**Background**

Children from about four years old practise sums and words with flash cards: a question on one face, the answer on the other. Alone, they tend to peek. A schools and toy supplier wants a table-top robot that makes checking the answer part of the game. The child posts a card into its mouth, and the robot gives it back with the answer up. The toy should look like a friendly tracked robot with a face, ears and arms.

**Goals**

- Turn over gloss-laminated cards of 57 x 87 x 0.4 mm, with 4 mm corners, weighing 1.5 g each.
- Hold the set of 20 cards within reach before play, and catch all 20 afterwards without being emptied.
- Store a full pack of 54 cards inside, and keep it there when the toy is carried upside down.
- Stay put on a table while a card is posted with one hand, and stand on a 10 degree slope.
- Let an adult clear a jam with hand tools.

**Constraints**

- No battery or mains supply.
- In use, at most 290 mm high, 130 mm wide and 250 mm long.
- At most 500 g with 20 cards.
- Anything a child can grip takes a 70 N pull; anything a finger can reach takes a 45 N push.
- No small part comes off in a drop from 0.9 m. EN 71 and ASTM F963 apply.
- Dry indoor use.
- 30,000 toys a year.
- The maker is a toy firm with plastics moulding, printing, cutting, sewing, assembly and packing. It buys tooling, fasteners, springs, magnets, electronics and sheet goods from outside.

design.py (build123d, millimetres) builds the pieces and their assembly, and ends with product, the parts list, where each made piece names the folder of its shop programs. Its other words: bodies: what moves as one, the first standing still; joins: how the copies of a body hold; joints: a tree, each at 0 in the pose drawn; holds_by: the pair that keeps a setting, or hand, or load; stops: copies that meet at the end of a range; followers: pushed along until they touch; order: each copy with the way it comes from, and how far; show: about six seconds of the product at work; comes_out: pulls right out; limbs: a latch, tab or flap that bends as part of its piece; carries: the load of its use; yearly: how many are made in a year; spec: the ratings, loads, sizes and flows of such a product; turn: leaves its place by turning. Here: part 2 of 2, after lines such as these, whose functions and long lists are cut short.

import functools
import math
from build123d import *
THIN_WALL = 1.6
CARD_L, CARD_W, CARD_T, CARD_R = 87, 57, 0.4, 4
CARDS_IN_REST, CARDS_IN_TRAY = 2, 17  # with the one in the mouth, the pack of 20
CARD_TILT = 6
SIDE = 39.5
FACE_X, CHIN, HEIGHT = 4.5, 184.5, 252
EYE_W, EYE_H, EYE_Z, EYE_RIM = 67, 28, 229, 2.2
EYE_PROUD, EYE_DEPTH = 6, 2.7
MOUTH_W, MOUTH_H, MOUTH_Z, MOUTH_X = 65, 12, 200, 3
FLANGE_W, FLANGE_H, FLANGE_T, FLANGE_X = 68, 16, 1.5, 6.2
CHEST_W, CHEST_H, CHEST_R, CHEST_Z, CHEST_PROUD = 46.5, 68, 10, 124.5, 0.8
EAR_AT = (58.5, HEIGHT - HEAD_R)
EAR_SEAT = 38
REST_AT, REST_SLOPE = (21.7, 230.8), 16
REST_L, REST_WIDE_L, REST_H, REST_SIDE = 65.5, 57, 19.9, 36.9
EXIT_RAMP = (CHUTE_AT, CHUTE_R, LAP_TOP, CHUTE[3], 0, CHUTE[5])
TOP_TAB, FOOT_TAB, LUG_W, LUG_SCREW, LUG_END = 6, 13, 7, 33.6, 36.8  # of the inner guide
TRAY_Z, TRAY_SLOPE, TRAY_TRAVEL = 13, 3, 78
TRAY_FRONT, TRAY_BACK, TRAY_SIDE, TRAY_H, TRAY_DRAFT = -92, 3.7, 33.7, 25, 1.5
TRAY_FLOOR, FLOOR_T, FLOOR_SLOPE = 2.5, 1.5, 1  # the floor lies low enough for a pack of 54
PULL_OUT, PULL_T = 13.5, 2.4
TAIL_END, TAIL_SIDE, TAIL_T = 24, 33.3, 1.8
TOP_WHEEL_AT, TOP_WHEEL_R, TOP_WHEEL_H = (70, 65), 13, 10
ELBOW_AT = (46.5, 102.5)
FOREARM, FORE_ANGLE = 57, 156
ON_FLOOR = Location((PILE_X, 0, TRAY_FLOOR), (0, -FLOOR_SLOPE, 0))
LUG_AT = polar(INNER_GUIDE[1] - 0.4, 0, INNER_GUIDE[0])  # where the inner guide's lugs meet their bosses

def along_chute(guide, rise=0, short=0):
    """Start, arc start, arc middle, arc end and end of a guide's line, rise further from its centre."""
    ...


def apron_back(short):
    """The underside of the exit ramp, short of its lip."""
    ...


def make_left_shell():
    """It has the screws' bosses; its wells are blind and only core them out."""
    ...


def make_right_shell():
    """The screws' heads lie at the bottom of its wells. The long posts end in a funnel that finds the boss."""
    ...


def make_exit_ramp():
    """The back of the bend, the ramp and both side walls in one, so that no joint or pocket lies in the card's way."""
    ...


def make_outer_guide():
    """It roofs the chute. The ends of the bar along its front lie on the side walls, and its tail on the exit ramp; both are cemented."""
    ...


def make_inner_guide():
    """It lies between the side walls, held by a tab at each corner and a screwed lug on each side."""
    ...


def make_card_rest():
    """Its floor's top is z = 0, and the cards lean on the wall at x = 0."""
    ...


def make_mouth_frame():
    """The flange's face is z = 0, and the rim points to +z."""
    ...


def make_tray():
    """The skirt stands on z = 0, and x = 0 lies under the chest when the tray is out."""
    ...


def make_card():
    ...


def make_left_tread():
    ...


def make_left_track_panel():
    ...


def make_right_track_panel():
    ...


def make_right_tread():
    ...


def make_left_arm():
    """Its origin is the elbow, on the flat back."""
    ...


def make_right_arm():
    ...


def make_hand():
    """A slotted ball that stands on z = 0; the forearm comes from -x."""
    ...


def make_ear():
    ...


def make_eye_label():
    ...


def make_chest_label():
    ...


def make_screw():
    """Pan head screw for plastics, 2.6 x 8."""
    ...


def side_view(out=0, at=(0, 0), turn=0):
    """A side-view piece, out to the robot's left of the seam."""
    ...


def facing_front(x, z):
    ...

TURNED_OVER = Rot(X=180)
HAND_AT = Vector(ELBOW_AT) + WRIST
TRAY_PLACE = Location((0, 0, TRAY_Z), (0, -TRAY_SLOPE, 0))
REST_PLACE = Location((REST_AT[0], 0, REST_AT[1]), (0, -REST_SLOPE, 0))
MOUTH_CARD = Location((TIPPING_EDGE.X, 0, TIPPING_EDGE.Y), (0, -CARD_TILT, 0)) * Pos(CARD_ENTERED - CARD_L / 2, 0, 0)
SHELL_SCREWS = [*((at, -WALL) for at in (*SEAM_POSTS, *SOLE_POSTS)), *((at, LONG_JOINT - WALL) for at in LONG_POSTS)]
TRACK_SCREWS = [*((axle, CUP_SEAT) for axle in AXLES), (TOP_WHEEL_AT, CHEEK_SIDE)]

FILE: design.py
if __name__ == "__main__":
    hand, ear, card, screw = make_hand(), make_ear(), make_card(), make_screw()
    assembly = Compound(children=[
        side_view() * make_left_shell(),  # Left shell-1
        side_view() * make_right_shell(),  # Right shell-1
        side_view() * make_outer_guide(),  # Outer guide-1
        side_view() * make_exit_ramp(),  # Exit ramp-1
        side_view() * make_inner_guide(),  # Inner guide-1
        REST_PLACE * make_card_rest(),  # Card rest-1
        facing_front(FLANGE_X, MOUTH_Z) * make_mouth_frame(),  # Mouth frame-1
        TRAY_PLACE * make_tray(),  # Tray-1
        side_view(SIDE) * make_left_tread(),  # Left tread-1
        side_view(-SIDE) * make_right_tread(),  # Right tread-1
        side_view(SIDE) * make_left_track_panel(),  # Left track panel-1
        side_view(-SIDE) * make_right_track_panel(),  # Right track panel-1
        side_view(SIDE, ELBOW_AT) * make_left_arm(),  # Left arm-1
        side_view(-SIDE, ELBOW_AT) * make_right_arm(),  # Right arm-1
        side_view(SIDE, HAND_AT, FORE_ANGLE) * hand,  # Hand-1
        side_view(-SIDE, HAND_AT, FORE_ANGLE) * TURNED_OVER * hand,  # Hand-2
        side_view(EAR_SEAT, EAR_AT) * ear,  # Ear-1
        side_view(-EAR_SEAT, EAR_AT) * TURNED_OVER * ear,  # Ear-2
        facing_front(FACE_X - EYE_PROUD + EYE_DEPTH, EYE_Z) * make_eye_label(),  # Eye label-1
        facing_front(-CHEST_PROUD, CHEST_Z) * make_chest_label(),  # Chest label-1
        *[side_view(seat, at) * TURNED_OVER * screw for at, seat in SHELL_SCREWS],  # Shell screw
        *[side_view(way * seat, at) * Rot(X=90 + 90 * way) * screw for way in (1, -1) for at, seat in TRACK_SCREWS],  # Track screw
        *[facing_front(LUG_AT.X - THIN_WALL, LUG_AT.Y) * Pos(X=way * LUG_SCREW) * screw for way in (1, -1)],  # Chute screw
        MOUTH_CARD * card,  # Card-1
        *[REST_PLACE * Pos(CARD_L / 2 + 0.05, 0, k * CARD_T) * card for k in range(CARDS_IN_REST)],  # Card
        *[TRAY_PLACE * ON_FLOOR * Pos(Z=k * CARD_T) * card for k in range(CARDS_IN_TRAY)],  # Card
    ])

LEFT, RIGHT, FRONT, UP, DOWN = [0, -1, 0], [0, 1, 0], [-1, 0, 0], [0, 0, 1], [0, 0, -1]
HAND_FORCE, FINGER_FORCE = 70, 45  # a child's pull and an estimate of a finger's push, in N
REST_CARDS = [f"Card-{2 + k}" for k in range(CARDS_IN_REST)]
TRAY_CARDS = [f"Card-{2 + CARDS_IN_REST + k}" for k in range(CARDS_IN_TRAY)]
TRAY_WAY, REST_UP, CARD_WAY = ([math.cos(math.radians(a)), 0, math.sin(math.radians(a))] for a in (TRAY_SLOPE, REST_SLOPE + 60, CARD_TILT + 180))
CARD_PIVOT, CARD_FALL = [-34, 0, 94.5], 75
CARD_TURN = 180 + CARD_TILT - TRAY_SLOPE - FLOOR_SLOPE
BLUE, GREEN = "#2f8fd2 plastic", "#9ad23c plastic"
product = {
    "name": "Flash card turning robot toy",
    "yearly": 30000,
    "pieces": {
        "Left shell": {"folder": "left_shell", "material": "ABS", "finish": BLUE},
        "Right shell": {"folder": "right_shell", "material": "ABS", "finish": BLUE},
        "Outer guide": {"folder": "outer_guide", "material": "ABS", "finish": BLUE},
        "Exit ramp": {"folder": "exit_ramp", "material": "ABS", "finish": BLUE},
        "Inner guide": {"folder": "inner_guide", "material": "ABS", "finish": BLUE},
        "Card rest": {"folder": "card_rest", "material": "ABS", "finish": BLUE},
        "Mouth frame": {"folder": "mouth_frame", "material": "ABS", "finish": GREEN},
        "Tray": {"folder": "tray", "material": "ABS", "finish": GREEN},
        "Left tread": {"folder": "left_tread", "material": "TPE", "finish": "black rubber"},
        "Right tread": {"folder": "right_tread", "material": "TPE", "finish": "black rubber"},
        "Left track panel": {"folder": "left_track_panel", "material": "ABS", "finish": GREEN},
        "Right track panel": {"folder": "right_track_panel", "material": "ABS", "finish": GREEN},
        "Left arm": {"folder": "left_arm", "material": "ABS", "finish": BLUE},
        "Right arm": {"folder": "right_arm", "material": "ABS", "finish": BLUE},
        "Hand": {"folder": "hand", "material": "ABS", "finish": GREEN},
        "Ear": {"folder": "ear", "material": "ABS", "finish": GREEN},
        "Eye label": {"folder": "eye_label", "material": "PET", "finish": "#2b2a28 plastic"},
        "Chest label": {"folder": "chest_label", "material": "PET", "finish": "#6f962c plastic"},
        "Card": {"folder": "card", "material": "card", "finish": "#f7b142 plastic"},
        "Shell screw": {"bought": "TAPPING 2.6x8"},
        "Track screw": {"bought": "TAPPING 2.6x8"},
        "Chute screw": {"bought": "TAPPING 2.6x8"},
    },
    # The cards in the tray lie loose and only ride along with it
    "bodies": {"body": [], "tray": ["Tray-1", *TRAY_CARDS], "card": ["Card-1"]},
    "joins": [
        # Solvent cement; nothing that is cemented covers a screw
        *[[f"{hand} arm-1", f"{hand} shell-1", "glue"] for hand in ("Left", "Right")],
        ["Hand-1", "Left arm-1", "glue"], ["Hand-2", "Right arm-1", "glue"],
        ["Ear-1", "Left shell-1", "glue"], ["Ear-2", "Right shell-1", "glue"], ["Outer guide-1", "Exit ramp-1", "glue"],
        # The labels are self-adhesive
        *[[label, shell, "glue"] for label in ("Eye label-1", "Chest label-1") for shell in ("Left shell-1", "Right shell-1")],
        *[[card, under, "rests"] for pile, first in ((REST_CARDS, "Card rest-1"), (TRAY_CARDS, "Tray-1")) for card, under in zip(pile, [first, *pile])],
    ],
    # A hand slides the tray and posts the card, and the card's weight does the rest: there is no drive, cable or board.
    "joints": [
        {"name": "tray", "type": "slide", "on": "body", "moves": "tray", "at": [0, 0, TRAY_Z], "axis": TRAY_WAY, "range": [0, TRAY_TRAVEL], "comes_out": True},
        {"name": "card", "type": "turn-slide", "on": "body", "moves": "card", "at": CARD_PIVOT, "axis": [0, 0, 1], "about": [0, 1, 0],
         "range": {"slide": [0, CARD_FALL], "turn": [0, CARD_TURN]}, "holds_by": "hand", "comes_out": True},
    ],
    "limbs": [{"name": f"{hand} tail", "of": "Tray-1", "box": [[TRAY_BACK + 0.5, min(way * 30, way * 35), -1], [TAIL_END + 1, max(way * 30, way * 35), TRAY_H + 1]],
               "at": [TRAY_BACK, way * (TAIL_SIDE - TAIL_T / 2), TRAY_H / 2], "axis": [0, 0, -way], "range": [0, 3]} for hand, way in (("left", -1), ("right", 1))],
    "followers": [
        {"joint": "card.slide", "between": ["Card-1", "Inner guide-1", "Exit ramp-1", "Tray-1", *TRAY_CARDS], "toward": -1},
        *[{"joint": f"{hand.lower()} tail", "between": [f"{hand.lower()} tail", f"{hand} shell-1"], "toward": -1} for hand in ("Left", "Right")],
    ],
    "stops": [{"joint": "tray", "at": TRAY_TRAVEL, "between": ["left tail", "Left shell-1"]}],
    "order": [
        *[{"group": f"{hand} side", "steps": [
            {"put": [f"{hand} shell-1"]},
            {"put": [f"{hand} tread-1"], "from": out, "travel": 20},
            {"put": [f"{hand} track panel-1"], "from": out, "travel": 20},
            {"put": [f"Track screw-{k}" for k in screws], "from": [0, -out[1], 0], "travel": 15}]}
          for hand, out, screws in (("Left", LEFT, (1, 2, 3)), ("Right", RIGHT, (4, 5, 6)))],
        {"group": "chute", "steps": [
            {"put": ["Exit ramp-1"]},
            *[{"put": [guide], "from": FRONT, "travel": 90} for guide in ("Outer guide-1", "Inner guide-1")],
            {"put": ["Chute screw-1", "Chute screw-2"], "from": FRONT, "travel": 70}]},
        {"put": ["@Left side"]},
        *[{"put": [copy], "from": RIGHT, "travel": 80} for copy in ("@chute", "Mouth frame-1", "Card rest-1")],
        {"put": ["@Right side"], "from": RIGHT, "travel": 70},
        {"put": [f"Shell screw-{k + 1}" for k in range(len(SHELL_SCREWS))], "from": RIGHT, "travel": 80},
        {"put": ["Tray-1"], "from": [-v for v in TRAY_WAY], "travel": 60},
        *[step for k, hand, out in ((1, "Left", LEFT), (2, "Right", RIGHT)) for step in (
            {"put": [f"Ear-{k}"], "from": out, "travel": 15},
            {"put": [f"{hand} arm-1"], "from": out, "travel": 15},
            {"put": [f"Hand-{k}"], "from": out, "travel": 15})],
        {"put": ["Eye label-1", "Chest label-1"], "from": FRONT, "travel": 15},
        *[{"put": [card], "from": list(REST_UP), "travel": 40} for card in REST_CARDS],
        *[{"put": [card], "path": [[-1.5, 0, 1], [0, 0, 35]]} for card in TRAY_CARDS],
        {"put": ["Card-1"], "from": CARD_WAY, "travel": 25},
    ],
    "show": [
        {"move": {"tray": TRAY_TRAVEL}, "seconds": 1},
        {"move": {"tray": 0}, "seconds": 1},
        {"move": {"card.turn": 40}, "seconds": 1.5},
        {"move": {"card.turn": CARD_TURN}, "seconds": 2},
    ],
    "carries": [{"on": [piece], "newtons": 1} for piece in ("Tray-1", "Card rest-1")],  # a pack of cards
    # Size and mass are estimates: 370 g for the toy and 30 g for its cards.
    "spec": {"size": [None, 115, 250], "grams": 400, "drop_mm": 900,
             "loads": [*[{"on": f"{piece}-{k}", "newtons": HAND_FORCE, "way": out} for piece in ("Hand", "Ear") for k, out in ((1, LEFT), (2, RIGHT))],
                       {"joint": "tray", "newtons": HAND_FORCE},
                       {"on": "Tray-1", "newtons": HAND_FORCE, "way": UP, "at": list((TRAY_PLACE * Pos(TRAY_FRONT - PULL_OUT / 2, 0, TRAY_H - PULL_T)).position)},
                       {"on": "Card rest-1", "newtons": FINGER_FORCE, "way": DOWN, "at": list((REST_PLACE * Pos(REST_L / 2, 0)).position)},
                       *[{"on": "Exit ramp-1", "newtons": FINGER_FORCE, "way": way, "at": list((side_view() * Pos(at)).position)}
                         for way, at in ((DOWN, along_chute(EXIT_RAMP, short=8)[-1]), (UP, apron_back(4)))],
                       *[{"on": f"{hand} track panel-1", "newtons": HAND_FORCE, "way": out, "at": [TOP_WHEEL_AT[0], out[1] * (SIDE + TOP_WHEEL_H), TOP_WHEEL_AT[1]]}
                         for hand, out in (("Left", LEFT), ("Right", RIGHT))],
                       {"on": "Mouth frame-1", "newtons": FINGER_FORCE, "way": [1, 0, 0]}]},
}
